A firm that rents out analytical instruments needs a headspace vial autosampler. It heats sealed vials and passes a measured volume of their vapour to a gas chromatograph beside it. Units move between laboratories every few weeks, run unattended overnight, and are loaded by people who have had little training. Couriers handle them in a transit case. Worn parts of the sample path must be changed at the customer's bench, without returning the unit for alignment.

It takes vials 23 mm across, 46 or 75 mm tall, with 20 mm crimp caps, up to 35 g filled. Gas arrives in 1/8 in tube. Mains comes by an IEC C13 lead, and data by RJ45 and nine-pin serial sockets. The sample enters the chromatograph through a 0.7 mm needle.

This is a premium product: reliability counts before price, though price still counts. The maker is an instrument builder with machining, sheet-metal, moulding, finishing and electronics capacity, in house or at regular suppliers, and buys standard components by catalogue.

| Need | Target or limit |
|---|---|
| Yearly volume | 500 |
| Vials waiting / heated at once | 70 / 12 |
| Vial temperature | up to 200 °C |
| Sample path temperature | up to 220 °C |
| Vapour sample | 1 mL |
| Any waiting vial into the heat | within 60 s |
| Width, depth, height, without the heated line | 520 × 700 × 620 mm |
| Height in any service position | 950 mm |
| Reach of the heated line outside the unit | at least 600 mm |
| Mass | 52 kg, two-person lift |
| Mains | 115 or 230 V, 750 W |
| Change of worn sample-path parts | 30 min, hand tools |
| Transit | upright or on its back |
| Safety | IEC 61010-1 |

**Design reasoning**

**Where 70 vials can wait**

1. *Loads.* Seventy filled vials weigh 70 × 35 g = 2.45 kg, but a lifter carries only one. The large forces come from piercing caps, from opening the machine and from handling.

2. *A folded chain.* A single-row turntable at 29 mm pitch needs a pitch circle of 70 × 29 / π = 646 mm, too wide for 520. A gripper over racks fits, but adds three axes and a grip that can drop glass. A chain needs one motor. One plain loop round the tray is about 1,490 mm long and holds 51 links, so the chain folds inward once to hold 70. Its links are PPS with 40% glass, because vials return hot. Hands can reach them there, so the tray needs a cover that stays locked until they have cooled; that time must be measured.

3. *Chain drive.* Two ten-tooth sprockets, radius 46 mm, push under and over the link knuckles. The full chain needs an estimated 0.56 N m, still to be tested; the drive is rated 0.8. The motor gives 1 N m × 48/20 = 2.4, so its driver limits it to 1.2 N m, a pull of 1.2/0.046 = 26 N.

**Tray above oven, without losing alignment**

4. *The tray is on a hinged lid.* Side by side, tray (255 mm) and oven case (248 mm) leave 17 mm of the width for everything else. Stacked, the tray overhangs the cabinet's rear by about 140 mm. The lid also carries needle, valve and gas parts, so opening it exposes the oven.

5. *Lid location.* Two 13.6 mm acetal posts enter 14 mm sockets. The posts shift on the deck and are tightened with the lid shut, so lid and oven agree without machined sheet metal.

6. *Holding it open.* Lid and vials weigh about 17.5 kg, with their centre some 215 mm from the hinge. The stay's lever is 141 mm: 172 N × 215/141 = 262 N near shut, against a 600 N ratchet stay. Opening takes about 172 × 215/451 = 82 N at the front edge. A hook on a rubber buffer ends the swing at 60°.

**Moving glass through heat**

7. *A carousel in moving air.* Twelve 24 mm pockets on a 120 mm circle leave 7 mm webs. A fixed hot block would need an arm to reach each place; the carousel brings every pocket to both lifters. It is aluminium, turning 4 mm inside an aluminium chamber with a 400 W band heater. The fan shaft runs through the hollow carousel shaft, which turns in dry graphite-bronze bushes, since oil would not last there.

8. *Carousel torque.* Loaded inertia is about 0.0065 kg m². Reaching 180°/s in 0.1 s takes 0.0065 × 31 = 0.20 N m; 0.38 is rated, from a 0.25 N m stepper geared 3:1.

9. *Lifting from below.* Two 8 mm rods push vials up, one to the tray and one to the needle, so nothing has to grip a cap. A shutter closes the tray port. Midway, its slot lets the rod take the vial's weight before the port opens. The shutter turns under about three vials, some 0.02 N m against 0.25.

10. *Lifter force.* The needle guide's spring takes up to 26 N, and piercing perhaps 15 more. A 0.12 N m motor on a 4 mm lead, at an assumed 30% efficiency with the guide bushes' friction in it, gives 2π × 0.12/0.004 × 0.3 = 57 N; 50 is rated. The screw stands 22 mm from the rod, so the 18 mm bushes take a couple of 50 × 22/18 = 61 N, shared by two bars.

**No cold spot in the sample path**

11. *Loop and valve, not a syringe.* A hot syringe has a sliding seal that wears. A 1 mL loop on a six-port valve fixes the volume. Needle, tubes, valve and loop are deactivated steel. A heated aluminium block warms a roofed liner round them, lagged by 10 mm of glass mat. The 850 mm transfer line is heated into that liner.

12. *Valve drive.* A 1 N m gearmotor turns it through an Oldham coupling, which takes up heat growth. The valve's hot torque must be measured.

13. *Needle.* A ferrule and M6 nut hold it, so a spanner changes it, and the holder's 1.65 mm bore centres the new one without realignment. The guide spring sees 8 × 26 × 21.4/(π × 1.6³) = 346 MPa, or 383 with curvature, moderate because it works hot; its relaxation at 250 °C must be tested.

**Power, cables and open-lid safety**

14. *One heater for both mains.* An autotransformer supplies 230 V to the oven on either mains; a wide-range supply gives 24 V for the rest. The inlet's selector, left at 115 V on 230 V mains, would double the heater's voltage, so it needs a device that prevents this.

15. *Interlock.* Opening the lid cuts the drives, all heaters and the oven's fan. The loop and line heaters take (100 + 50)/24 = 6.3 A, too much for the lid switch's 3 A, so it feeds only the coil of a relay on the power board, which breaks their rail. Oven and needle guide are still hot then: a warning label on the deck, ahead of the oven, and another under the lid say so. Logic stays live, so temperatures are still read and the tray count survives.

16. *Cables.* Bundles cross to the lid 43 mm ahead of the hinge and keep a 50 mm loop. Leads in hot zones have glass-fibre insulation. Gas runs in 1/16 in steel tube.

**Making 500 a year**

- Cabinet, lid and most brackets: steel, mostly 1.5 mm, laser-cut and folded; no press tools. Bends have a radius of one thickness, and clinch nuts give threads.
- Oven enclosure, manifold cover and fan screen: stainless, laser-cut.
- Round posts, shafts and bushes: turned. Carousel pockets, carriages and heater block: milled.
- Chain links: injection moulded, since 35,000 a year pay for a mould. They part at the knuckles, with 0.65° of draft.
- Front panel, fascia, plinth and hood nose: moulded ABS with bosses inside. Drive cover: vacuum formed. Keys: moulded silicone.
- Insulation: die-cut glass mat. Pad cover: glass cloth stretched over a form.
- Bought: motors, belts, lead screws, bearings, valve, needle, line, heaters, sensors, gas fittings, supply, stay and hinges.

**Assembly and service**

1. Press nuts and standoffs into the sheets; fit feet, earth stud, supply parts and boards to the base.
2. Build the oven on its shelf with lifters, carousel, fan and insulation; fit each belt while its shaft has a free end.
3. Fix the oven to the base; add rear panel, deck and right side.
4. Build the lid separately: tray, drive unit, chain, transfer line, sampling head, pad, gas parts, hood.
5. Hinge it on with a gauge bar through tray port and pocket; tighten the lid posts from below.
6. Add the front bulkhead, pin the stay, close the left side, push on the front panel.

The front panel pulls off with its four ball studs. A hatch below reaches the lifter belts.

**Check against the brief**

- Volume: processes suit 500 a year. Cost: not costed.
- Places: met, 70 and 12. Sample: met, 1 mL loop.
- Vial fit: met, 23 mm in 23.7 mm links and 24 mm pockets. Connections: met, 1/8 in unions, C14 inlet, RJ45, nine-pin serial, 0.7 mm needle.
- Unattended overnight: to be tested; each heater has a thermal cut-out.
- Vials at 200 °C, path at 220 °C: to be tested; the heaters run at 240 and 250 °C.
- Time: met by calculation. 69 places at 1.67/s take 41 s; lift, shutter and carousel add about 11, making 52 s.
- Size: met, 467 × 637 × 555 mm over catch button, hose clip, power lamp and knob. With the lid open, depth is 651 mm.
- Service height: met, 834 mm with the lid open.
- Line: met; of 850 mm from valve to needle, about 690 mm of hose lies outside. Mass: met, 46.3 kg.
- Power: to be tested. Heaters take 400 + 100 + 50 = 550 W, leaving 200 for the rest and losses.
- Change of worn parts: to be tested, cooling included. Even the needle lies under knob, hood, cover and liner, held by 12 screws in all.
- IEC 61010-1: not met until the open points below are closed, and then to be tested.
- Transit: to be tested. On its back, the unit must bear on the cabinet, not on the overhanging tray, so the case needs a support there.

Weak spots:

- The probe lifter's hard stop, at 120 mm, protects neither vial. Tall ones must be stopped by count at 83 mm and short ones at 112; 2.5 mm higher the needle guide is solid. The driver must limit the push to what a hot vial bears, but above the 26 + 15 = 41 N needed; both must be found by test, since the 15 is a guess. No sensor tells the two heights apart, so one must be added before untrained users load both.
- The 400 VA transformer has no reserve over the 400 W heater. Mains 10% high would draw 400 × 1.1² = 484 W, so the controller must keep the heater on for at most 82% of each second: 484 × 0.82 = 397 W. At rated mains that leaves 400 × 0.82 = 328 W, and the oven warms more slowly.
- Oven and needle guide stay hot after the lid is opened, and letting them cool lengthens service. The catches open by hand, so the lid needs a lock that holds until they are cool.
- The lid must be lifted to the end of the stay's travel before it can be lowered. There the ratchet lets go and the lid can fall on hands, so the stay needs a hand release and a damper, its force still to be worked out.
- PTFE parts work close to their limit of about 260 °C, and the loop's and line's cut-outs trip only at 270. These must trip lower, or the parts need another material.

Open points, not yet in the model that follows:

- Stay release and damper, tray cover with its lock, lid lock, vial-height sensor, guard against a wrong mains selection, lower cut-out trips or another material for the PTFE parts: each holds up release.
- Lifter force limit: holds it up until hot vials and piercing have been tested.

design.py (build123d, millimetres) builds the pieces and their assembly, and ends with product, the parts list, where each made piece names the folder of its shop programs. Its other words: bodies: what moves as one, the first standing still; joins: how the copies of a body hold; joints: a tree, each at 0 in the pose drawn; stops: copies that meet at the end of a range; loops: pins that close a linkage; couples: gears, screws, belts and cables; followers: pushed along until they touch; springs: their two ends; cables: drawn only; order: each copy with the way it comes from, and how far; show: about six seconds of the product at work; carries: the load of its use; yearly: how many are made in a year; spec: the ratings, loads, sizes and flows of such a product; drives: what moves each axis; tools: tool points with their payload; unit: two parts of one bought reducer or screw. Part 1 of 6:

FILE: design.py
"""Headspace vial autosampler: a 70-place chain tray on a hinged lid, over a 12-place oven."""

import functools
import math
from dataclasses import dataclass

from build123d import *


RIGHT, LEFT, REAR, FRONT, UP, DOWN = (1, 0, 0), (-1, 0, 0), (0, 1, 0), (0, -1, 0), (0, 0, 1), (0, 0, -1)
SIDES = (-1, 1)
SHEET, STOUT, PLATE, THIN = 1.5, 2, 3, 1  # sheet thicknesses; every bend has a radius of one thickness
WALL, DRAFT, FINE_DRAFT = 3, 1, 0.65  # mouldings
BREAK = 0.4  # lead-in chamfer of turned pieces
TIGHT, RUN = 0.06, 0.1  # a bush's interference, and what comes off its shaft; pressing the bush in takes half of that play

# Cabinet
HALF_W, FACE_Y, BACK_Y = 203, 41, 494
UNDER_Z, RIM_Z, DECK_Z, SEAM_Z, TOP_Z = 20, 355, 352, 352, 427
INNER_X, BASE_Z = HALF_W - SHEET, UNDER_Z + SHEET
FLOOR_Z = BASE_Z + SHEET
CORNER_R, PLINTH_Z, LEAN, LIP = 15, 38, 15, 14
RAIL_Y, FAN_XY, FAN_PITCH = 425, [(-124, 458), (-46, 458)], 50
BUNDLE_XY, BUNDLE_SLOT, SLEEVE_D = [(-178, 454), (176, 454)], (38, 25), (22, 20)
BULKHEAD_WAYS = [(5, 222), (-95, 185), (95, 108)]
DECK_POST_XY = [(x, y) for x in (-88, 189) for y in (140, 411)]
SHELF_Z, SHELF_X, SHELF_Y = 217, (-94, 197), (122, 419)
SHELF_TOP = SHELF_Z + PLATE
LEG_HALF, LEG_LIP = 110, 20
LEG_X, LEG_Y = sum(SHELF_X) / 2, sum(SHELF_Y) / 2
FOOT_XY = [(x, y) for x in (-170, 170) for y in (140, 455)]
HATCH_X, HATCH_Y = (8, 150), (146, 290)  # under the lifters' belts
BRACE_X, BRACE_Z, LEDGE_Y = LEG_X - LEG_HALF, (45, 195), 404  # they hold the oven fore and aft, to the base and to the lid's hinges
SHIELD_X, SHIELD_Y, SHIELD_Z = (-196, -90), 335, 122  # keeps a spill off the mains inlet and the filter
SWITCH_XY, SWITCH_RISE, SWITCH_SPARE = (20, 66), 4, 1  # the lid switch, as the shut lid presses it
HOT_LABEL_XY = (90, 95)  # on the deck, and over it under the lid
PANEL_STUD_XZ, PANEL_BOSS_Y = [(x, z) for x in (-183, 183) for z in (135, 326)], 37
SIDE_LIP, SIDE_SCREW_Z = (15, 44, 334), (70, 300)  # each side's front flange lies behind the bulkhead
LAMP_X, LAMP_Z = -105, 29
FASCIA = Plane((0, 0, SEAM_Z + 1), x_dir=RIGHT, z_dir=(0, -math.cos(math.radians(LEAN)), math.sin(math.radians(LEAN))))
DISPLAY_AT, DISPLAY_SIZE, DISPLAY_BEVEL, BOSS_Z = (-77, 41), (127, 35), 2.5, -11
KEY_H, KEY_W, KEY_ROWS, KEY_COLUMNS = 8.5, 12.5, [61 - 13.6 * k for k in range(4)], [75.4 + 18.6 * k for k in range(4)]
KEYS = [(41, s, 21) for s in KEY_ROWS] + [(x, s, KEY_W) for s in KEY_ROWS for x in KEY_COLUMNS[:4 if s > KEY_ROWS[-1] else 2]]
KEYS += [(sum(KEY_COLUMNS[2:]) / 2, KEY_ROWS[-1], KEY_COLUMNS[3] - KEY_COLUMNS[2] + KEY_W)]
KEYPAD_AT, KEYPAD_SIZE, MAT, KEY_WEB, KEY_TRAVEL = (84, 40.6), (136, 56), 1.5, (1.8, 0.4), 0.7
FASCIA_EAR_X, FASCIA_EAR_S, FASCIA_EAR_Z = 172, 34, 374

# Lid
HINGE_Y, HINGE_Z, HINGE_X, LID_SWING = 497, 355.5, (-160, 0, 160), 60
LID_Y, LID_Z, PAN_Z = 46, 356, 368
PAN_UNDER, TRAY_Z, RIB_Z, DUCT_Z = PAN_Z - SHEET, PAN_Z + SHEET, 357.5, 359
PART_X, TRAY_END, HOOD_Z = 52, 635, 533
NOSE_Y, NOSE_DEPTH = 19, 21
NOSE = Plane((0, NOSE_Y, TOP_Z + 1), x_dir=RIGHT, z_dir=FASCIA.z_dir)
RIB_X, RIB_Y = (-112, -65), (52, 400)
SOCKET_XY, SOCKET_D, SOCKET_HALF, SOCKET_FOOT = [(-153, 61.5), (153, 61.5)], 14, (14.5, 12.5), 24
SOCKETS = [Pos(*xy) * Rot(0, 0, a) for xy, a in zip(SOCKET_XY, (0, 180))]  # each has its foot toward the middle
SOCKET_PINS, POST_PLAY, POST_WASHER = [(20, s * 6) for s in SIDES], 1.5, 1.6  # two pins place a socket for welding; its post shifts on the deck until the shut lid has centred it
CATCH_X, CATCH_Z, CATCH_THROW, CATCH_PIN_Y, CATCH_TAB_Y = 193, 360.3, 8, 53, 86
CATCH_D, CATCH_LEAD, CATCH_TAIL_D, CATCH_COLLAR, CATCH_PIN_HOLE = 6, 1.2, 4, (9, 10), 3.1
CATCH_LEG_X, CORNER_SCREW = 181, (183, 56)
QUADRANT_X, QUADRANT_R = -97, 205
BUFFER_Y, BUFFER_H = 274, 3  # rubber under the deck, for the quadrant's hook
STAY_X, STAY_TOP, STAY_FOOT = -176, (353, 358.5), (300, 130)  # the lower eye
STAY_TILT = math.degrees(math.atan2(STAY_TOP[0] - STAY_FOOT[0], STAY_TOP[1] - STAY_FOOT[1]))
STAY_BAR, STAY_SLEEVE, STAY_PIVOT_D = (5, 11, 210), (8, 14, 227), 5  # thickness, width, and length from the eye
STAY_EAR_X, STAY_EAR_R, STAY_FLANGE_W, STAY_FLANGE_Y = STAY_X + STAY_BAR[0] / 2 + 1, 6, 15, (336, 369)  # a washer lies between bar and ear
STAY_SLOT_W, STAY_SLOT_XY = 13, (-175, 339)  # its front end
STAY_POST_X, STAY_RAIL_Y = STAY_X + 5, (147, 447)  # the post's foot reaches from one rubber foot to the other
STAY_RUN, STAY_SPARE = 141, 1  # the spare is left when the lid is shut; the quadrant's hook meets its buffer 1.5 before the stay runs out
STAY_HOLDS = 600  # N; the lid asks 90 open, 190 halfway and 260 shut
TOGGLE_X, TOGGLE_Y, TOGGLE_Z = (62, 149), (418, 458), 396
TOGGLE_XY = [(88, 438), (124, 438)]

# Oven; its pieces are drawn about the carousel's axis, at their working height
OVEN_X, OVEN_Y, WELL = 64, 270, 244
OVEN = Pos(OVEN_X, OVEN_Y)
POCKETS, POCKET_R, POCKET_D, POCKET_Z = 12, 60, 24, 257
CAROUSEL_D, CAROUSEL_Z, CAVITY_D, CAVITY_Z, AIR_Z = 149, (254, 328), 84, 262, 292
AIR_D, VENT_D, VENT_Z, VENT_ANGLE = 8, 7, 313, 7  # two vents to a pocket, close under its rim
JET_D, JET_Z = 5, (285, 299)  # between the pockets, where no vial shuts them
CHAMBER_D, CHAMBER_BORE, CHAMBER_Z, HEARTH_Z = 167, 157, (248, 346), 244
CASE_Z, CASE_POST, MAT_T = 338, 104, 12
TRAY_PORT_ANGLE, PROBE_PORT_ANGLE = 240, 0
SHAFT_D, HOUSING_D, HOUSING_Z, COLLAR_Z = 16, 28, 205, 195
FAN_PLATE_Z, ARM_Z, STEPPER_ANGLE, STEPPER_R, SENSOR_ANGLE = 168, 172, 120, 81, 20  # a 265 belt
OVEN_WAYS = [(104, 80), (66, 80), (104, 104)]  # radius and angle at which the leads of the heater, the cut-out and the heater's sensor leave
WHEEL_Z, DISC_R, IMPELLER_Z = 190.5, 34, 283
SHAFT_STEM = (WHEEL_Z - 13.5, CHAMBER_Z[0] + 2)  # ground, and runs dry in two graphite-bronze bushes
PAD_Z, LID_PLATE_Z = 344.5, 340.5  # the plate enters the chamber, and the rim presses 1.5 into the pad round it
STRIP_W, STRIP_Y, STRIP_Z, STRIP_FLANGE, STRIP_LIP, STRIP_HOLE = 242, -139, 353, 6, 14, (116, 361)
PAD_HALF, PAD_Y, PAD_R, PAD_CORNER, CLOTH, PAD_MAT = 125, (STRIP_Y + THIN, 146), 5, 10, 3, 10
PAD_FACE, PAD_FACE_CORNER, PAD_SWELL, PAD_SWELL_R, PAD_FOLD_R = 100, 16, 18, 30, 6
SEAM_UNDER, HEM_Z = PAD_Z + PAD_MAT, PAN_UNDER - 3  # the cushion lies thin over the deck, and swells into the well
NOTCHES, NOTCH_PITCH, NOTCH_W, NOTCH_DEPTH = 10, 19, 10, 9
BUSH_NOSE, BUSH_BODY = 30, 35
OVEN_SENSOR_XY, OVEN_SENSOR_D, GROOVE_X = (-75, 4), 1.5, (-72, -4)

# Lifters, drawn about the rod
TRAY_LIFT, PROBE_LIFT, LEAD = 150, 120, 4  # to the hard stops
HAND_OVER, SAMPLE_LIFT = 145, 83  # the working lifts; a 10 mL vial goes 29 higher to the needle
SCREW_U, BAR_V, LIFT_MOTOR_U, LIFT_HALF = 22, 18, 57, 26  # a 120 belt
LIFT_FOOT_Z, LIFT_PLATE, CARRIAGE_H, BUSH_H, ROD_D = 37, 6, 12, 18, 8
CARRIAGE_Z, LIFT_TOP_Z = LIFT_FOOT_Z + LIFT_PLATE, SHELF_Z - LIFT_PLATE
SPIGOT_D, SPIGOT_H, SLIP = 6, 4, 0.03  # bars and rod stand in reamed or bored seats; SLIP comes off their ends
SLEEVE_BORE, SLEEVE_WAY = 9, 15.5  # the hot chamber base carries its holes 0.3 outward, and touches neither sleeve
FIN_LAP = 2  # at each hard stop the carriage's fin still reaches past its sensor's beam
LIFT_PULLEY_Z, ROD_TOP = 24, TRAY_Z + 4 - HAND_OVER  # the vial is handed over 4 above the shutter

# Tray; the chain's fold and its drive
LINKS, PITCH, LINK_D, LINK_BORE = 70, 29, 26.5, 23.7
LINK_H, RING_H, LINK_MID, BACK_HALF = 68, 38, 24.5, (11, 8.5)  # the cap of a 10 mL vial stands clear of the ring
KNUCKLE, KNUCKLE_R = 7, 2.5
MARK_Z, MARK_ARC, MARK_T = (9, 17), 60, 0.08  # the foil on link 1 lies within the draft, so that nothing rubs it
TURN_R, CHAIN_FRONT, CHAIN_REAR, TEETH, CHAIN_SLACK = 36.7, 63, 618, 10, 0.3
SPROCKET_R = TEETH * PITCH / (2 * math.pi)
TOOTH_ROOT, TOOTH_TIP, TOOTH_H = 2.4, 0.9, 3.4  # each tooth reaches through the chain's line, and so pushes along it
SHUTTER_R, SHUTTER_SWING, PORT_D, AXLE_D, HUB_D = 57, 60, 25, 8, 16
LOWER_Z, UPPER_Z, SHUTTER_PLATE_Z, SPROCKET_Z = 374, 434, 462, (383.5, 403)  # one sprocket passes under the knuckles, the other over them
BLADE_Z, TIMING_XY, TIMING_D = TRAY_Z - THIN, (-6, 10), 2.5  # a pin through disc and bracket holds the shutter's disc while its screw is tightened
TRAY_BELT, SHUTTER_BELT = (89.3, 216), (74.6, 170)  # centre distance and direction, for a 265 and a 225 belt
CHAIN_GAP, TAKE_UP, GUIDE_RAIL_Z, KEEPER_Z = 0.3, 12, (378, 406), TRAY_Z + RING_H + 0.8
DRIVE_FOOT_XY, DRIVE_POST_XY = [(-74, 138), (-130, 150), (-100, 266)], [(-46, 152), (-136, 136), (-136, 262), (-52, 262)]
SHUTTER_POST_XY = [(-38, 250), (-52, 196), (-112, 200)]
COVER_X, COVER_Z, COVER_FOOT, COVER_TOP, COVER_WALL = -73, (444, 526), (178, 92, 290), (139, 122, 270), 2
ISLAND_Z, TRAY_PULLEY_Z, SHUTTER_PULLEY_Z = 424, 419.7, 441  # the sprocket hub has 0.3 of end play
LEFT_WAY_XY, LEFT_WAY, AIR_WAY_XY, AIR_WAY, KERB = (-163.5, 449), (26, 12), (-76, 457), (54, 38), 6  # both grommets stand above a spill in the tray
SLEEVE_XY, SLEEVE_SEAT = (-178, 447), (26, 24)  # the left sleeve ends in the lid pan, and its leads go on beside the chain

# Sampling head and gas parts
BLOCK_X, BLOCK_Y, BLOCK_Z = (108.2, 181.8), (246, 292), (376, 436)
VALVE_X, VALVE_Z, VALVE_SWING, VALVE_MOTOR_Y = 165, 405, 60, 360
COUPLING_PINS = (8.5, 28)  # from the motor's face; the first stands out as the flag of the valve's sensor
COUPLING_D, COUPLING_HUB, COUPLING_TONGUE, COUPLING_FLOAT = 19, 9, 4, 0.5  # an Oldham coupling: the hot valve rises 0.15, and its stem grows as much
HOLDER_D, HOLDER_Z, NEEDLE_BORE = 10, (-8, 4), 1.65
FERRULE_D, FERRULE_SEAT, FERRULE_Z, PROBE_TAP = 3.6, 60, (-4, -1), 6.5  # a nut presses the needle's ferrule into the holder's cone
FERRULE_CONE = (FERRULE_D - NEEDLE_BORE) / 2 / math.tan(math.radians(FERRULE_SEAT / 2))
GUIDE_BORE, GUIDE_ROOF, GUIDE_TRAVEL, NEEDLE_Z, UNION_Z = 27, 426, 20, 374, (447, 465)
HEATER_XY, LOOP_SENSOR_XY, MANDREL_XY = (145, 282), (145, 256), (VALVE_X, 269)
LINER_X, LINER_Y, LINER_Z, LAG = (105, 185), (195, 295), (BLOCK_Z[0], 477), 10  # the block heats a lagged aluminium box round the tubes, the valve and the loop
MANIFOLD_X, MANIFOLD_Y = [(low - LAG - THIN, high + LAG + THIN) for low, high in (LINER_X, LINER_Y)]
MANIFOLD_Z, LEADS_X = LINER_Z[1] + PLATE + LAG + THIN, 143
SOLENOID_XY, SOLENOID_Z = [(78, 346), (78, 378)], 384
TEE_XY, RESTRICTOR_XY = [(130, 318), (130, 378), (130, 402)], (132, 348)
CONTROL_XY, CONTROL_Z = [(175, 428), (175, 466)], 515
KNOB_D, KNOB_Z, KNOB_BORE, STEM_D = 18, (538, 555), 10, 5.95  # the flow controller has the knob; the regulator is set with a screwdriver, through the hood
INLET_XZ = [(85, 448), (125, 448), (85, 418), (125, 418), (150, 400)]  # four 1/8 in inlets and the vent
GAS_Y = BACK_Y - SHEET
HOSE_Y, HOSE_Z, HOSE_D, HOSE_BLOCK, CLIP_Y = 207, 391, 32, (38, 48, 37), 354
HOSE_X = HALF_W + HOSE_BLOCK[0] / 2
TAIL_D, TAIL_X = 14, 180  # the line is heated and lagged to the tip of its tail, inside the liner
REAR_SLOTS, SIDE_SLOTS = [(VALVE_X, VALVE_Z, 16), (LEADS_X, 450, 12)], [(HOSE_Y, HOSE_Z, 16)]  # place, height and width; open below
HOSE_PATH = [(232, 207, 431), (260, 207, 438), (298, 206, 411), (341, 205, 357), (381, 205, 290), (401, 203, 215), (398, 205, 142),
             (368, 214, 84), (320, 226, 50), (270, 250, 36), (238, 296, 36), (230, 340, 44)]


def polar(r, degrees, centre=(0, 0)):
    return centre[0] + r * math.cos(math.radians(degrees)), centre[1] + r * math.sin(math.radians(degrees))


def at(z, places):
    return [(x, y, z) for x, y in places]


def square(pitch, centre=(0, 0), other=None):
    return [(centre[0] + i * pitch / 2, centre[1] + j * (other or pitch) / 2) for i in SIDES for j in SIDES]


def facing(point, way):
    return Plane(point, z_dir=way).location


def upright(x, y, z):
    return Plane((x, y, z), x_dir=RIGHT, z_dir=FRONT).location


ROD_XY = [polar(POCKET_R, a) for a in (TRAY_PORT_ANGLE, PROBE_PORT_ANGLE)]
PORT, PROBE = [(OVEN_X + x, OVEN_Y + y) for x, y in ROD_XY]
AXLE = (PORT[0] - SPROCKET_R, PORT[1])
TRAY_MOTOR_XY, SHUTTER_MOTOR_XY = polar(*TRAY_BELT, AXLE), polar(*SHUTTER_BELT, AXLE)
FLIP = Rot(180, 0, 0)
LIFTERS = [Pos(*xy) * Rot(0, 0, -90) for xy in (PORT, PROBE)]
ARM = OVEN * Rot(0, 0, STEPPER_ANGLE) * Pos(STEPPER_R, 0)
VALVE, VALVE_MOTOR = upright(VALVE_X, BLOCK_Y[0], VALVE_Z), upright(VALVE_X, VALVE_MOTOR_Y, VALVE_Z)


def chain_pulleys(fold):
    """Centre, first angle and sweep of the five turns, in the order in which the chain meets them."""
    x = [PORT[0] - k * TURN_R for k in (1, 3, 5)]
    front, rear = CHAIN_FRONT + TURN_R, CHAIN_REAR - TURN_R
    return [((x[0], rear), 0, 180), ((x[1], fold), 0, -180), ((x[2], rear), 0, 180), ((x[2], front), 180, 90), ((x[0], front), 270, 90)]


def along_chain(s, fold):
    here = (PORT[0], PORT[1] + PITCH / 2)
    for centre, first, sweep in chain_pulleys(fold):
        start = polar(TURN_R, first, centre)
        run, arc = math.dist(here, start), TURN_R * math.radians(abs(sweep))
        if s < run:
            return tuple(a + (b - a) * s / run for a, b in zip(here, start))
        if s < run + arc:
            return polar(TURN_R, first + sweep * (s - run) / arc, centre)
        here, s = polar(TURN_R, first + sweep, centre), s - run - arc
    return here[0], here[1] + s


def solve(error, low, high):
    for _ in range(32):
        middle = (low + high) / 2
        low, high = (middle, high) if error(middle) < 0 else (low, middle)
    return middle


def chain_pins(fold, s):
    pins = [along_chain(s, fold)]
    for _ in range(LINKS):
        s = solve(lambda t: math.dist(along_chain(t, fold), pins[-1]) - PITCH, s, s + 2 * PITCH)
        pins.append(along_chain(s, fold))
    return pins


@functools.cache
def closed_chain(s):
    """With the chain run on by s: the fold at which it closes on itself, its pins, and the heading of each link."""
    fold = solve(lambda y: chain_pins(y, s)[-1][1] - PORT[1] - PITCH / 2 - s, 320, 380)
    pins = chain_pins(fold, s)[:-1]
    return fold, pins, [math.degrees(math.atan2(b[1] - a[1], b[0] - a[0])) for a, b in zip(pins[-1:] + pins, pins)]


FOLD_Y, PINS, HEADINGS = closed_chain(0)
LINK_PLACES = [Pos(*polar(-PITCH / 2, heading, pin), TRAY_Z) * Rot(0, 0, heading) for pin, heading in zip(PINS, HEADINGS)]
PULLEY_XY = [centre for centre, _, _ in chain_pulleys(FOLD_Y + CHAIN_SLACK)]
ISLAND_POST_XY = [(PULLEY_XY[k][0], 318) for k in (0, 2)]


@dataclass
class Screws:
    """Like screws at one joint: their heads bear at points and look along way, once in each of frames.
    nut: the sheet that carries their self-clinching nuts, and how far its far face lies from the heads."""
    name: str
    size: str
    points: list
    way: tuple
    frames: tuple = (Pos(),)
    nut: tuple = ()

    def __post_init__(self):
        self.d, self.length = map(float, self.size.split()[1].lstrip("M").split("x"))
        self.places = [frame * facing(p, self.way) for frame in self.frames for p in self.points]
        self.copies = [f"{self.name}-{k + 1}" for k in range(len(self.places))]
        SCREWS.append(self)
        for k, place in enumerate(self.places if self.nut else ()):
            sheet, depth = self.nut
            nuts = NUTS[self.d]
            copy = sheet if sheet[-1].isdigit() else f"{sheet}-{k // len(self.points) + 1}"
            nuts[f"{CLINCH[self.d][0]}-{len(nuts) + 1}"] = copy, place * Pos(0, 0, -depth) * FLIP


@dataclass
class Card:
    """A circuit board on four self-clinching standoffs; place is on the far face of the sheet that carries them."""
    size: tuple
    place: Location
    rows: dict  # y: {socket's number: x}
    HEIGHT = 8
    THICK = 1.6

    def __post_init__(self):
        self.holes = square(self.size[0] - 10, other=self.size[1] - 10)
        self.standoffs = [self.place * Pos(x, y) for x, y in self.holes]
        self.board = self.place * Pos(0, 0, self.HEIGHT)
        self.sockets = {n: (x, y) for y, row in self.rows.items() for n, x in row.items()}

    def lead(self, n, rise=20):
        """The first two points of the cable that leaves socket n."""
        return [tuple((self.board * Pos(*self.sockets[n], self.THICK + h)).position) for h in (0, rise)]


def card_screws(name, cards):
    return Screws(name, M3x6, [tuple((s * Pos(0, 0, Card.HEIGHT + Card.THICK)).position) for c in cards for s in c.standoffs], tuple(Plane(cards[0].place).z_dir))


# Boards
PROCESSOR = Card((160, 100), upright(-95, FACE_Y + SHEET, 265), {41: {1: 52, 2: -18, 3: 18, 6: -48}, -42: {4: -10, 5: 20}})
STEPPER_CARD = Card((140, 80), upright(95, FACE_Y + SHEET, 275), {32: {2: -45}, -32: {1: -45, 3: -22, 4: -7, 5: 8, 6: 21, 7: 34, 8: 45}})
MOTOR_CARD = Card((140, 80), upright(95, FACE_Y + SHEET, 170), {32: {2: -45, 5: -18, 6: 2, 11: 20, 12: 33, 13: 46}, 18: {14: -62}, -32: {1: -46, 3: -22, 4: -2, 7: 15, 8: 28, 9: 41, 10: 54}})
HEAT_CARDS = [Card((110, 70), upright(100, BACK_Y, z), {27: {2: -30, 5: 12, 7: 30}, -27: {1: -30, 3: -8, 4: 12, 6: 30}}) for z in (265, 170)]
POWER_CARD = Card((80, 130), Pos(-122, 220, BASE_Z), {57: {4: 16, 5: -6, 6: -20}, 44: {7: 16, 8: 28, 9: -28}, 31: {10: 28, 11: 16}, -57: {1: -6, 2: -20, 3: 16}})
LINK_CARD = Card((120, 60), Pos(-20, 461, BASE_Z), {-23: {1: -35, 2: 35}})
LINK_WINDOW = ((-69, 22), (BACK_Y - 2 * SHEET, BACK_Y), (29, 48))  # for its sockets
PRESSURE_CARD = Card((76, 50), upright(104, BACK_Y, 492), {-18: {1: 0}})
GAUGE_X, GAUGE_Y, GAUGE_H, GAUGE_PORT = {"carrier": 10, "vial": -10}, 15, 9.2, 3  # the two pressure sensors stand on the board, under a bar that seals on their ports
GAUGE_BAR, GAUGE_SCREW_X, GAUGE_PORT_TAP, GAUGES = (56, 12, 16), 22, (6.5, 8.5), PRESSURE_CARD.board * Pos(0, GAUGE_Y, Card.THICK)
GAUGE_XY, GAUGE_SEAL, GAUGE_TOP, CONNECTOR_H = [(x, 0) for x in GAUGE_X.values()], (5.4, 2), GAUGE_H + GAUGE_BAR[2], 11  # an O-ring 3 x 1.5 is squeezed by a fifth
BULKHEAD_CARDS, BASE_CARDS = [PROCESSOR, STEPPER_CARD, MOTOR_CARD], [POWER_CARD, LINK_CARD]
TRANSFORMER_XY, SUPPLY_XY, FILTER_XY, RELAY_XY, INLET_AT = (-140, 92), (62, 80), (-122, 375), (110, 448), (-130, 80)
STUD_XY, SUPPLY_SIZE = square(84, TRANSFORMER_XY, 70), (215, 30, 115)
EARTH_STUD_XY = (INLET_AT[0], 440)  # for the inlet's earth lead alone
BOND_XY = {name: (-152 + 14 * k, 412) for k, name in enumerate(("filter", "lid", "shelf", "rear", "supply"))}  # one lug and one screw for each bond

# Cable ties, by the sheet that carries them; the cables run along each one's x
TIE_HOLE, TIE_RISE, TIE_BORE, LOOM_BORE = 4.8, 3.5, 8, 20


def tie_row(points, out, along=REAR):
    return [Plane(p, x_dir=along, z_dir=out).location for p in points]


TAP_TIES, MAINS_TIES = tie_row([(STAY_POST_X, y, 39) for y in (200, 295, 390)], LEFT), tie_row([(-72, y, FLOOR_Z) for y in (170, 245, 315)], UP)
LEG_TIES, BRACE_TIES = tie_row([(LEG_X + x, SHELF_Y[1], 53) for x in (-80, 0, 80)], REAR, RIGHT), tie_row([(BRACE_X + SHEET, y, 125) for y in (170, 290)], RIGHT)
HEATER_TIES = tie_row([(112, y, SHELF_Z) for y in (388, 352)], DOWN, FRONT)
LEFT_TIES, RIGHT_TIES = [tie_row([(x, y, SHELF_Z) for y in (155, 270, 385)], DOWN) for x in (-82, 180)]
TRAY_TIES, EYE_TIES = tie_row([(-159, y, TRAY_Z) for y in (384, 290)], UP, FRONT), tie_row([(PART_X + SHEET, y, 416) for y in (310, 185)], RIGHT, FRONT)
TIES = {name: {f"{name}-{k + 1}": tie for k, tie in enumerate((sheet, place) for sheet, places in rows.items() for place in places)} for name, rows in {
    "Cable tie": {"Base pan-1": MAINS_TIES, "Oven leg-2": LEG_TIES, "Oven brace-1": BRACE_TIES},
    "Plate tie": {"Stay post-1": TAP_TIES, "Shelf-1": HEATER_TIES + LEFT_TIES}, "Loom tie": {"Shelf-1": RIGHT_TIES},
    "Adhesive tie": {"Tray-1": TRAY_TIES, "Pneumatics base-1": EYE_TIES}}.items()}

# Set screws, and screws on what turns or slides, go in with thread-locker (a 340 C grade in the oven and the heater block).
SCREWS, NUTS, CLINCH = [], {3: {}, 4: {}}, {3: ("Small clinch nut", 4.2, 6.3, 1.5), 4: ("Large clinch nut", 5.4, 7.9, 2)}  # name, shank, body, height
M3x5, M3x6, M3x8, M3x10, M3x12, M3x16, M3x20, M3x25, M3x30, M3x35 = [f"ISO7045 M3x{n}" for n in (5, 6, 8, 10, 12, 16, 20, 25, 30, 35)]
M4x6, M4x8, M4x10, M4x12, M4x16, M4x20 = [f"ISO7045 M4x{n}" for n in (6, 8, 10, 12, 16, 20)]
PT3, GRUB, LONG_GRUB, CAP_SCREW = "TAPPING 2.9x9.5", "ISO4026 M3x4", "ISO4026 M3x6", "ISO4762 M3x6"
IN_BASE, IN_LID, FLAT = "Base pan-1", "Lid pan-1", 2  # FLAT: from the axis of a 5 mm shaft to its flat
SHAFT_FLAT, HUB_FLAT, AXLE_FLAT = [(d - RUN) / 2 - 0.5 for d in (SHAFT_D, HUB_D, AXLE_D)]  # likewise, for the set screws of the three indexing axes
LEGS = [Pos(LEG_X, LEG_Y) * Rot(0, 0, a) for a in (0, 180)]
LEG_HOLES = [(x, SHELF_Y[0] - LEG_Y + 11) for x in (-95, 95)]
BAR_UV = [(SCREW_U, s * BAR_V) for s in SIDES]
FAN_POST_XY, ARM_POST_XY, ANCHOR_XY = [polar(44, a) for a in (60, 180, 300)], [(0, -38), (0, 38)], (55, 30)
SPRING_XY = (14, ANCHOR_XY[1])
CHAMBER_XY = [polar((CHAMBER_D + CHAMBER_BORE) / 4, a) for a in (45, 165, 285)]
SENSOR_EARS = [(s * 9.5, 3.5) for s in SIDES]
CAROUSEL_SENSOR = OVEN * Rot(0, 0, SENSOR_ANGLE - 90) * Pos(0, DISC_R + 2, SHELF_Z - 16) * Rot(0, 180, 0)
SHUTTER_SENSOR = Pos(*AXLE, SHUTTER_PLATE_Z + PLATE) * Rot(0, 0, 150) * Pos(0, 20)
VALVE_SENSOR = VALVE_MOTOR * Pos(0, 19.5, STOUT)
LIFT_SENSORS = [Plane((43.5, LIFT_HALF, CARRIAGE_Z + rise), x_dir=DOWN, z_dir=FRONT).location for rise in (CARRIAGE_H - FIN_LAP, TRAY_LIFT + FIN_LAP, PROBE_LIFT + FIN_LAP)]
EYE_YZ = [(PORT[1] - 2 * PITCH, TRAY_Z + sum(MARK_Z) / 2), (PORT[1] - 3 * PITCH, 413)]  # one eye finds the home mark on link 1, the other a vial above a link's low front
BLOCK_FOOT_XY = [(145, 252), (176, 269), (145, 286)]
COVER_TILT = [math.degrees(math.atan2(abs(COVER_TOP[k] - COVER_FOOT[k]), COVER_Z[1] - COVER_Z[0])) for k in (1, 2)]
COVER_BACK = (0, *polar(1, COVER_TILT[1]))

FOOT_SCREWS = Screws("Foot screw", M4x12, at(BASE_Z - 7, FOOT_XY), DOWN, nut=(IN_BASE, 7 + SHEET))
HATCH_SCREWS = Screws("Hatch screw", M3x5, [(x + s * 7, y, UNDER_Z) for x, s in zip(HATCH_X, SIDES) for y in (160, 276)], DOWN, nut=(IN_BASE, 2 * SHEET))
SUPPLY_SCREWS = Screws("Supply screw", M4x6, [(SUPPLY_XY[0] + s * 75, SUPPLY_XY[1], BASE_Z) for s in SIDES], DOWN)
FILTER_SCREWS = Screws("Filter screw", M3x5, [(FILTER_XY[0] + s * 30, FILTER_XY[1], FLOOR_Z + 1) for s in SIDES], UP, nut=(IN_BASE, 1 + SHEET))
RELAY_SCREWS = Screws("Relay screw", M3x6, [(RELAY_XY[0] + s * 24, RELAY_XY[1], FLOOR_Z + 3) for s in SIDES], UP, nut=(IN_BASE, 3 + SHEET))
LUG_AT = [(192, 424, TRAY_Z), (-70, 400, SHELF_TOP)]
EARTH_SCREWS = Screws("Earth screw", M4x6, at(FLOOR_Z + 1, BOND_XY.values()), UP, nut=(IN_BASE, 1 + SHEET))
LID_EARTH_SCREW, OVEN_EARTH_SCREW = [Screws(name, M4x6, [(x, y, z + 1)], UP, nut=(sheet, 1 + t)) for (x, y, z), (name, sheet, t) in zip(LUG_AT, (
    ("Lid earth screw", IN_LID, 2 * SHEET), ("Oven earth screw", "Shelf-1", PLATE)))]
STAY_POST_SCREWS = Screws("Stay post screw", M4x8, [(STAY_POST_X - 10, y, FLOOR_Z + PLATE) for y in (162, 252, 342, 432)], UP, nut=(IN_BASE, PLATE + SHEET))
BASE_CARD_SCREWS = card_screws("Base board screw", BASE_CARDS)
LEG_SCREWS = Screws("Leg screw", M3x6, at(BASE_Z, LEG_HOLES), DOWN, LEGS, ("Oven leg", 2 * SHEET))
SHELF_SCREWS = Screws("Shelf screw", M3x6, at(SHELF_TOP, LEG_HOLES), UP, LEGS, ("Oven leg", PLATE + SHEET))
BRACE_SCREWS = Screws("Brace screw", M3x5, [(BRACE_X + 12, SHELF_Y[0] - LEG_Y, s * 60) for s in SIDES], FRONT,
                      [Pos(0, LEG_Y, sum(BRACE_Z) / 2) * Rot(a, 0, 0) for a in (0, 180)], ("Oven brace-1", 2 * SHEET))
BULKHEAD_SCREWS = Screws("Bulkhead screw", M3x5, [(x, FACE_Y + 14, UNDER_Z) for x in (-70, 20, 120)], DOWN, nut=(IN_BASE, 2 * SHEET))
DECK_EDGE_SCREWS = Screws("Deck edge screw", M3x5, [(x, FACE_Y, 343.5) for x in (-120, 120)], FRONT, nut=("Deck-1", 2 * SHEET))
FRONT_CARD_SCREWS = card_screws("Front board screw", BULKHEAD_CARDS)
PLINTH_SCREWS = Screws("Plinth screw", "TAPPING 3.9x13", [(x, FACE_Y + SHEET, (UNDER_Z + PLINTH_Z) / 2) for x in (-176, 176)], REAR)
DISPLAY_SCREWS = Screws("Display screw", PT3, at(BOSS_Z - Card.THICK, square(153, DISPLAY_AT, 47)), DOWN, (FASCIA.location,))
KEYPAD_SCREWS = Screws("Key board screw", PT3, at(BOSS_Z - Card.THICK, [(x, KEYPAD_AT[1] + s * 20) for x in (22, 60, 146) for s in SIDES]), DOWN, (FASCIA.location,))
FASCIA_SCREWS = Screws("Fascia screw", PT3, [(s * FASCIA_EAR_X, FASCIA_EAR_S, BOSS_Z - SHEET) for s in SIDES], DOWN, (FASCIA.location,))
EARS = [Pos(s * FASCIA_EAR_X, 0) for s in SIDES]
FASCIA_EAR_SCREWS = Screws("Fascia bracket screw", M3x5, [(0, FACE_Y + SHEET, FASCIA_EAR_Z - 11)], REAR, EARS, ("Fascia bracket", 2 * SHEET))
DECK_POST_SCREWS = Screws("Deck post screw", M3x10, at(SHELF_Z, DECK_POST_XY), DOWN)
DECK_SCREWS = Screws("Deck screw", M3x8, at(DECK_Z, DECK_POST_XY), UP)
LEDGE_SCREW = Screws("Ledge screw", M3x5, [(-DECK_POST_XY[3][0], DECK_POST_XY[3][1], DECK_Z)], UP, nut=("Deck ledge-1", 2 * SHEET))
LID_POST_SCREWS = Screws("Lid post screw", M4x12, at(DECK_Z - SHEET - POST_WASHER, SOCKET_XY), DOWN)
REAR_SCREWS = Screws("Rear panel screw", M3x5, [(x, BACK_Y, 31) for x in (-150, 60, 150)], REAR, nut=(IN_BASE, 2 * SHEET))
RAIL_SCREWS = Screws("Rail screw", M3x5, [(x, BACK_Y, 344) for x in (-85, 85)], REAR, nut=("Rear rail-1", 2 * SHEET))
HEAT_CARD_SCREWS = card_screws("Heater board screw", HEAT_CARDS)
INLET_SCREWS = Screws("Inlet screw", M3x6, [(INLET_AT[0] + s * 20, BACK_Y + 3, INLET_AT[1]) for s in SIDES], REAR, nut=("Rear panel-1", 3 + SHEET))
REAR_LUG = (INLET_AT[0] + 34, BACK_Y - SHEET, INLET_AT[1] - 18)  # the panel that carries the inlet has an earth lead of its own
REAR_EARTH_SCREW = Screws("Rear earth screw", M4x6, [(REAR_LUG[0], REAR_LUG[1] - 1, REAR_LUG[2])], FRONT, nut=("Rear panel-1", 1 + SHEET))
SHIELD_SCREWS = Screws("Drip shield screw", M3x5, [(sum(SHIELD_X) / 2 + s * 32, BACK_Y, SHIELD_Z + 14) for s in SIDES], REAR, nut=("Drip shield-1", SHEET + THIN))
FAN_SCREWS = Screws("Cooling fan screw", M3x35, at(RIM_Z, [p for xy in FAN_XY for p in square(FAN_PITCH, xy)]), UP)
SIDE_REAR_SCREWS = Screws("Side rear screw", M3x5, [(s * (HALF_W - 10), BACK_Y + SHEET, z) for s in SIDES for z in SIDE_SCREW_Z], REAR, nut=("Rear panel-1", 2 * SHEET))
LEFT_FRONT_SCREWS, RIGHT_FRONT_SCREWS = [Screws(f"{side} front screw", M3x5, [(s * (HALF_W - 9), FACE_Y, z) for z in SIDE_SCREW_Z], FRONT, nut=(f"{side} side-1", 2 * SHEET))
                                         for s, side in zip(SIDES, ("Left", "Right"))]  # behind the front panel
SIDE_FOOT_SCREWS = Screws("Side foot screw", M3x5, at(UNDER_Z, square(2 * HALF_W - 20, (0, 240), 340)), DOWN, nut=(IN_BASE, 2 * SHEET))
HINGE_FOOT_SCREWS, HINGE_LID_SCREWS = [Screws(name, M3x6, [(x + s * 13, BACK_Y + SHEET, z) for x in HINGE_X for s in SIDES], REAR, nut=nut)
                                       for name, z, nut in (("Hinge screw", 344, ("Rear rail-1", 3 * SHEET)), ("Lid hinge screw", 361.5, (IN_LID, 2 * SHEET)))]

HOUSING_SCREWS = Screws("Housing screw", M3x8, at(SHELF_Z - 4, [polar(18.5, a) for a in (0, 120, 240)]), DOWN, (OVEN,))
FAN_POST_SCREWS = Screws("Fan post screw", M3x10, at(SHELF_TOP, FAN_POST_XY), UP, (OVEN,))
FAN_PLATE_SCREWS = Screws("Fan plate screw", M3x10, at(FAN_PLATE_Z, FAN_POST_XY), DOWN, (OVEN,))
FAN_MOTOR_SCREWS = Screws("Fan motor screw", M3x8, at(FAN_PLATE_Z + PLATE, [polar(20, a) for a in (60, 180, 300)]), UP, (OVEN,))
ARM_POST_SCREWS = Screws("Arm post screw", M3x10, at(SHELF_TOP, ARM_POST_XY + [ANCHOR_XY]), UP, (ARM,))
ARM_SCREWS = Screws("Arm screw", M3x10, at(ARM_Z, ARM_POST_XY), DOWN, (ARM,))
SPRING_SCREWS = Screws("Spring screw", M3x6, [(*SPRING_XY, ARM_Z - 1), (*ANCHOR_XY, ARM_Z - 1)], DOWN, (ARM,))
STEPPER_SCREWS = Screws("Stepper screw", M3x6, at(ARM_Z + PLATE, square(31)), UP, (ARM,))
CASE_POST_SCREWS = Screws("Oven post screw", M3x10, at(SHELF_Z, square(2 * CASE_POST)), DOWN, (OVEN,))
CASE_SCREWS = Screws("Oven top screw", M3x8, at(CASE_Z, square(2 * CASE_POST)), UP, (OVEN,))
CHAMBER_SCREWS = Screws("Chamber screw", "ISO4762 M3x40", at(SHELF_Z, CHAMBER_XY), DOWN, (OVEN,))
BAND_R = 92
BAND_SCREWS = Screws("Band screw", M3x12, [(5.5, -BAND_R, z) for z in (274, 310)], RIGHT, (OVEN,))
CUT_OUT_XY, LOOM_XY = polar(*OVEN_WAYS[1]), (-128, 232)
CUT_OUTS = [OVEN * Pos(*CUT_OUT_XY, HEARTH_Z) * FLIP, upright(126, BLOCK_Y[0], 392)]  # under the chamber, and on the heater block
CUT_OUT_SCREWS = Screws("Cut-out screw", M3x5, [(s * 12, 0, 1) for s in SIDES], UP, CUT_OUTS)
CAROUSEL_SCREWS = Screws("Carousel screw", M3x12, at(CAVITY_Z, [polar(13.5, a) for a in (0, 120, 240)]), UP, (OVEN,))
SCREEN_SCREWS = Screws("Screen screw", M3x6, at(CAROUSEL_Z[1] + THIN, [polar(48, a) for a in (75, 195, 315)]), UP, (OVEN,))
IMPELLER_SCREWS = Screws("Impeller screw", M3x5, at(IMPELLER_Z + THIN, [polar(10, a) for a in (120, 300)]), UP, (OVEN,))
DISC_SCREWS = Screws("Disc screw", M3x6, at(COLLAR_Z - THIN, [polar(12, a) for a in (50, 230)]), DOWN, (OVEN,))
CAROUSEL_SENSOR_SCREWS = Screws("Carousel sensor screw", M3x25, at(3, SENSOR_EARS), UP, (CAROUSEL_SENSOR,))
FAN_GRUB = Screws("Impeller set screw", GRUB, [(*polar(FLAT + 4, 30), AIR_Z)], (*polar(1, 30), 0), (OVEN,))
SHAFT_PLACE = OVEN * Rot(0, 0, STEPPER_ANGLE)
COLLAR_GRUB = Screws("Collar set screw", LONG_GRUB, [(*polar(SHAFT_FLAT + 6, STEPPER_ANGLE), COLLAR_Z + 4)], (*polar(1, STEPPER_ANGLE), 0), (OVEN,))

LIFTER_SCREWS = Screws("Lifter screw", M4x20, at(SHELF_TOP, BAR_UV), UP, LIFTERS)
BAR_SCREWS = Screws("Bar screw", M4x16, at(LIFT_FOOT_Z, BAR_UV), DOWN, LIFTERS)
LIFT_MOTOR_SCREWS = Screws("Lift motor screw", M3x10, [(LIFT_MOTOR_U, s * 11, LIFT_FOOT_Z) for s in SIDES], DOWN, LIFTERS)
ROD_SCREWS = Screws("Rod screw", M3x16, [(0, 0, CARRIAGE_Z)], DOWN, LIFTERS)
STOP_GRUB = Screws("Stop set screw", GRUB, [(SCREW_U, -BAR_V - (ROD_D - RUN) / 2 - 4, LIFT_TOP_Z - 15)], FRONT, LIFTERS[1:])
NUT_SCREWS = Screws("Nut screw", M3x10, [(SCREW_U + s * 8, 0, CARRIAGE_Z + CARRIAGE_H + 3) for s in SIDES], UP, LIFTERS)
STRIP_SCREWS = Screws("Sensor strip screw", M3x8, [(32, LIFT_HALF + PLATE, z + LIFT_PLATE / 2) for z in (LIFT_FOOT_Z, LIFT_TOP_Z)], REAR, LIFTERS)
LIFT_SENSOR_PLACES = [lifter * LIFT_SENSORS[k] for lifter, top in zip(LIFTERS, (1, 2)) for k in (0, top)]
LIFT_SENSOR_SCREWS = Screws("Lift sensor screw", M3x6, at(3, SENSOR_EARS), UP, LIFT_SENSOR_PLACES)

TRAY_SCREWS = Screws("Tray screw", M3x5, at(TRAY_Z, [(-CORNER_SCREW[0], CORNER_SCREW[1]), (40, 56), (-150, 475), (-3, 475)]), UP, nut=(IN_LID, 2 * SHEET))
HEAD_BASE_SCREWS = Screws("Pneumatics base screw", M3x5, at(TRAY_Z, [(68, 56), CORNER_SCREW, (75, 400), (185, 410), (70, 466), (140, 466)]), UP, nut=(IN_LID, 2 * SHEET))
STAY_EAR_SCREWS = Screws("Stay bracket screw", M3x10, at(TRAY_Z, [(STAY_EAR_X + 9, y - s * 5) for y, s in zip(STAY_FLANGE_Y, SIDES)]), UP)
QUADRANT_SCREWS = Screws("Quadrant screw", M3x6, at(RIB_Z - STOUT, [(-86, 310), (-78, 326), (-86, 372)]), DOWN, nut=("Stiffener-1", STOUT + SHEET))
LID_PLATE_XY = [(32, s * 54) for s in SIDES]
LID_PLATE_SCREWS = Screws("Lid plate screw", M3x30, at(TRAY_Z, LID_PLATE_XY), UP, (OVEN,))
SENSOR_COVER_SCREWS = Screws("Sensor cover screw", M3x5, at(LID_PLATE_Z - THIN, [(-63, 0), (-18, 0)]), DOWN, (OVEN,))
PULLEY_POST_SCREWS = Screws("Pulley post screw", M4x12, at(PAN_UNDER, [PULLEY_XY[k] for k in (1, 3, 4)] + ISLAND_POST_XY), DOWN)
REAR_POST_SCREWS = Screws("Rear post screw", M4x10, at(PAN_Z, [PULLEY_XY[k] for k in (0, 2)]), DOWN)
ISLAND_SCREWS = Screws("Island screw", M3x8, at(ISLAND_Z + PLATE, ISLAND_POST_XY + [PULLEY_XY[k] for k in (0, 2)]), UP)
DRIVE_SCREWS = Screws("Drive unit screw", M3x12, at(LOWER_Z + PLATE, DRIVE_FOOT_XY), UP, nut=(IN_LID, LOWER_Z + PLATE - PAN_UNDER))
LOWER_SCREWS = Screws("Lower bracket screw", M3x10, at(LOWER_Z, DRIVE_POST_XY), DOWN)
UPPER_SCREWS = Screws("Upper bracket screw", M3x8, at(UPPER_Z + STOUT, DRIVE_POST_XY), UP)
SPROCKET_XY = [polar(13, a) for a in (60, 180, 300)]
LOWER_SPROCKET_SCREWS = Screws("Lower sprocket screw", M3x8, at(SPROCKET_Z[0], SPROCKET_XY), DOWN, (Pos(*AXLE),))
UPPER_SPROCKET_SCREWS = Screws("Upper sprocket screw", M3x8, at(SPROCKET_Z[1] + STOUT, SPROCKET_XY), UP, (Pos(*AXLE),))
GEARMOTOR_XY = [polar(15.5, a) for a in (45, 135, 225, 315)]
TRAY_MOTOR_SCREWS = Screws("Tray motor screw", CAP_SCREW, at(UPPER_Z, GEARMOTOR_XY), DOWN, (Pos(*TRAY_MOTOR_XY),))
SHUTTER_MOTOR_SCREWS = Screws("Shutter motor screw", CAP_SCREW, at(SHUTTER_PLATE_Z, square(31, SHUTTER_MOTOR_XY)), DOWN)
SHUTTER_PLATE_SCREWS = Screws("Shutter bracket screw", M3x35, at(SHUTTER_PLATE_Z + PLATE, SHUTTER_POST_XY), UP, nut=("Upper bracket-1", SHUTTER_PLATE_Z + PLATE - UPPER_Z))
SHUTTER_DISC_Z = SHUTTER_PLATE_Z + PLATE + 6
SHUTTER_DISC_SCREWS = Screws("Shutter disc screw", M3x6, [(*AXLE, SHUTTER_DISC_Z + THIN)], UP)
SHUTTER_SENSOR_SCREWS = Screws("Shutter sensor screw", M3x6, at(3, SENSOR_EARS), UP, (SHUTTER_SENSOR,))
COVER_SCREWS = Screws("Drive cover screw", M3x6, [(x, COVER_FOOT[2] - 9 * math.tan(math.radians(COVER_TILT[1])), COVER_Z[0] + 9) for x in (-125, -50)], COVER_BACK,
                      nut=("Upper bracket-1", COVER_WALL + STOUT))

EYE_SCREWS = Screws("Eye screw", M3x10, [(PART_X + SHEET + 7, y + s * 9, z - 6) for y, z in EYE_YZ for s in SIDES], RIGHT, nut=("Pneumatics base-1", 7 + SHEET))
GUIDE_RAIL_SCREWS = Screws("Chain guide screw", M3x5, [(PART_X + SHEET, PORT[1] + s * 39, sum(GUIDE_RAIL_Z) / 2) for s in SIDES], RIGHT, nut=("Chain guide-1", 2 * SHEET))
KEEPER_SCREWS = Screws("Chain keeper screw", M3x5, [(PART_X + SHEET, PORT[1] + s * 13, KEEPER_Z + 9) for s in SIDES], RIGHT, nut=("Chain keeper-1", SHEET + THIN))
BLOCK_SCREWS = Screws("Heater block screw", M3x16, at(PAN_UNDER, BLOCK_FOOT_XY), DOWN)
HEATER_GRUB = Screws("Heater set screw", LONG_GRUB, [(HEATER_XY[0], HEATER_XY[1] + 6.45 / 2 + 6, 416)], REAR)
SENSOR_GRUB = Screws("Sensor set screw", LONG_GRUB, [(LOOP_SENSOR_XY[0], LOOP_SENSOR_XY[1] - 3.15 / 2 - 6, 430)], FRONT)
HOLDER_SCREWS = Screws("Probe holder screw", M3x10, [(PROBE[0], PROBE[1] + s * 9, BLOCK_Z[1] + HOLDER_Z[1]) for s in SIDES], UP)
MANDREL_SCREWS = Screws("Mandrel screw", M3x35, [(*MANDREL_XY, BLOCK_Z[1] + 27)], UP)
VALVE_SCREWS = Screws("Valve screw", M3x16, [(VALVE_X + s * 12, BLOCK_Y[0] - 9, VALVE_Z + s * 12) for s in SIDES], FRONT)
VALVE_BRACKET_SCREWS = Screws("Valve bracket screw", M3x8, [(VALVE_X + s * 14, VALVE_MOTOR_Y - 16, TRAY_Z + STOUT) for s in SIDES], UP, nut=(IN_LID, STOUT + 2 * SHEET))
VALVE_MOTOR_SCREWS = Screws("Valve motor screw", M3x6, at(STOUT, GEARMOTOR_XY), UP, (VALVE_MOTOR,))
VALVE_SENSOR_SCREWS = Screws("Valve sensor screw", M3x8, at(3, SENSOR_EARS), UP, (VALVE_SENSOR,), ("Valve bracket-1", 3 + STOUT))
LINER_SCREWS = Screws("Liner screw", M3x8, [(x, LINER_Y[1], z) for x, z in ((120, 384), (120, 428), (176, 428))], REAR)
MANIFOLD_SCREWS = Screws("Manifold cover screw", M3x6, [(MANIFOLD_X[0] - 8, y, TRAY_Z + THIN) for y in (240, 280)], UP, nut=(IN_LID, THIN + 2 * SHEET))
SOLENOID_SCREWS = Screws("Solenoid screw", M3x6, [(x + s * 6, y, SOLENOID_Z - SHEET) for x, y in SOLENOID_XY for s in SIDES], DOWN)
SOLENOID_BRACKET_SCREWS = Screws("Solenoid bracket screw", M3x6, [(104, y, TRAY_Z + SHEET) for _, y in SOLENOID_XY], UP, nut=(IN_LID, 3 * SHEET))
GAS_LEFT_SCREWS, GAS_RIGHT_SCREWS = [Screws(name, M3x5, [(x, GAS_Y - 8, z) for z in (515, 445, 385, *more)], way, nut=("Gas bulkhead-1", 2 * SHEET))
                                     for name, x, way, more in (("Left hood screw", PART_X, LEFT, [412]), ("Right hood screw", HALF_W, RIGHT, []))]
LIP_SCREWS = Screws("Hood lip screw", M3x5, [(x, LID_Y, TOP_Z - 8) for x in (80, 175)], FRONT, nut=("Hood bracket-1", 2 * SHEET))
KNOB_GRUB = Screws("Knob set screw", LONG_GRUB, [(0, STEM_D / 2 + 6, KNOB_Z[0] + KNOB_BORE / 2)], REAR, (Pos(*CONTROL_XY[0]),))
CONTROL_SCREWS = Screws("Regulator bracket screw", M3x5, [(CONTROL_XY[0][0] + s * 11, BACK_Y, CONTROL_Z - 12) for s in SIDES], REAR, nut=("Regulator bracket-1", 2 * SHEET))
PRESSURE_SCREWS = card_screws("Pressure board screw", [PRESSURE_CARD])
GAUGE_SCREWS = Screws("Sensor manifold screw", M3x16, [(s * GAUGE_SCREW_X, 0, -Card.THICK) for s in SIDES], DOWN, (GAUGES,))
NOSE_SCREWS = Screws("Hood nose screw", PT3, [(x, 84, -NOSE_DEPTH - SHEET) for x in (80, 175)], DOWN, (NOSE.location,))
HOSE_BLOCK_SCREWS = Screws("Hose block screw", M3x10, [(INNER_X, HOSE_Y + s * 18, HOSE_Z) for s in SIDES], LEFT)
HOSE_GRUB = Screws("Hose set screw", "ISO4026 M4x8", [(HOSE_X + 18, HOSE_Y, HOSE_Z + 12)], RIGHT)
CLIP_SCREWS = Screws("Hose clip screw", PT3, [(INNER_X, CLIP_Y + s * 7, HOSE_Z + 3) for s in SIDES], LEFT)
TEE_SCREWS = Screws("Tee screw", M3x16, at(TRAY_Z + 11, TEE_XY + [RESTRICTOR_XY]), UP, nut=(IN_LID, 11 + 2 * SHEET))

# Toothed pulleys stand on their flange with the hub above, and their set screw looks along x
SMALL_PULLEYS = [lifter * Pos(u, 0, LIFT_PULLEY_Z) * Rot(0, 0, turn) for lifter in LIFTERS for u, turn in ((SCREW_U, 180), (LIFT_MOTOR_U, 0))]
SMALL_PULLEYS += [ARM * Pos(0, 0, WHEEL_Z) * FLIP, Pos(*TRAY_MOTOR_XY, TRAY_PULLEY_Z) * Rot(0, 0, 180), Pos(*SHUTTER_MOTOR_XY, SHUTTER_PULLEY_Z) * Rot(0, 0, 180)]
WHEEL, TRAY_PULLEY = SHAFT_PLACE * Pos(0, 0, WHEEL_Z) * FLIP, Pos(*AXLE, TRAY_PULLEY_Z)
SHUTTER_PULLEY = Pos(*AXLE, SHUTTER_PULLEY_Z)
SMALL_TEETH, WHEEL_TEETH, TRAY_TEETH, SHUTTER_TEETH, BELT_PITCH, GRUB_H = 20, 60, 48, 40, 2.5, 10
PULLEY_GRUBS, WHEEL_GRUB, TRAY_GRUB, SHUTTER_GRUB = [Screws(name, GRUB, [(seat + 4, 0, GRUB_H)], RIGHT, frames) for name, seat, frames in (
    ("Pulley set screw", FLAT, SMALL_PULLEYS), ("Wheel set screw", SHAFT_FLAT, [WHEEL]),
    ("Tray set screw", HUB_FLAT, [TRAY_PULLEY]), ("Shutter set screw", AXLE_FLAT, [SHUTTER_PULLEY]))]
SHAFT_FLAT_Z, HUB_FLAT_Z, AXLE_FLAT_Z, FLAT_W = [WHEEL_Z - GRUB_H, COLLAR_GRUB.points[0][2]], [TRAY_PULLEY_Z + GRUB_H], [SHUTTER_PULLEY_Z + GRUB_H], 5


# Features

def slab(x, y, z, mode=Mode.ADD):
    with Locations((sum(x) / 2, sum(y) / 2, sum(z) / 2)):
        Box(abs(x[1] - x[0]), abs(y[1] - y[0]), abs(z[1] - z[0]), mode=mode)


def pegs(points, way, d, length, mode=Mode.ADD):
    """Cylinders that stand on points and run along way."""
    with Locations(*[facing(p, way) for p in points]):
        Cylinder(d / 2, length, align=(Align.CENTER, Align.CENTER, Align.MIN), mode=mode)


def holes(points, way, d, depth):
    pegs(points, way, d, depth, Mode.SUBTRACT)


def drilled(screws, d, depth, own):
    places = [facing(p, screws.way) for p in screws.points] if own is True else [own.inverse() * p for p in screws.places]
    with Locations(*places):
        Cylinder(d / 2, depth, align=(Align.CENTER, Align.CENTER, Align.MAX), mode=Mode.SUBTRACT)


def clear(*sets, own=Pos()):
    """Clearance holes. own: the frame that the piece is drawn in, or True if that is the screws' frame."""
    for screws in sets:
        drilled(screws, {3: 3.4, 4: 4.5, 2.9: 3.4, 3.9: 4.5}[screws.d], screws.length, own)


def tapped(*sets, own=Pos()):
    for screws in sets:
        pitch = {3: 0.5, 4: 0.7}[screws.d]
        drilled(screws, screws.d, screws.length + 2 * pitch, own)
        drilled(screws, screws.d - pitch, screws.length + 5 * pitch, own)


def nut_holes(sheet, own=Pos()):
    """Holes for the self-clinching nuts that this sheet carries."""
    for d, nuts in NUTS.items():
        for place in [place for copy, place in nuts.values() if copy == sheet + "-1"]:
            with Locations(own.inverse() * place):
                Cylinder(CLINCH[d][1] / 2, 2 * PLATE + 1, mode=Mode.SUBTRACT)


def tie_holes(sheet, own=Pos()):
    """Holes for the pegs of the cable ties that this copy carries."""
    with Locations(*[own.inverse() * place for ties in TIES.values() for carrier, place in ties.values() if carrier == sheet]):
        Cylinder(TIE_HOLE / 2, PLATE, align=(Align.CENTER, Align.CENTER, Align.MAX), mode=Mode.SUBTRACT)


def pierce(points, d):
    holes(at(-1, points), UP, d, 600)


def outline(points, r=0, plane=Plane.XY):
    with BuildSketch(plane) as shape:
        Polygon(*points, align=None)
        if r:
            fillet(shape.vertices(), r)
    return shape.sketch


def oblong(x, y, r=0, plane=Plane.XY):
    return outline([(x[0], y[0]), (x[1], y[0]), (x[1], y[1]), (x[0], y[1])], r, plane)


def level(z):
    return Plane.XY.offset(z)


def slots(points, length, width, plane=Plane.XY, depth=600, turn=0):
    with BuildSketch(plane) as shape:
        with Locations(*points):
            SlotOverall(length, width, rotation=turn)
    extrude(shape.sketch, depth, mode=Mode.SUBTRACT)


def sector(r0, r1, first, last, centre=(0, 0), plane=Plane.XY):
    corners = [[polar(r, a, centre) for a in (first, (first + last) / 2, last)] for r in (r0, r1)]
    with BuildSketch(plane) as shape:
        with BuildLine():
            for arc in corners:
                ThreePointArc(*arc)
            for k in (0, 2):
                Line(corners[0][k], corners[1][k])
        make_face()
    return shape.sketch
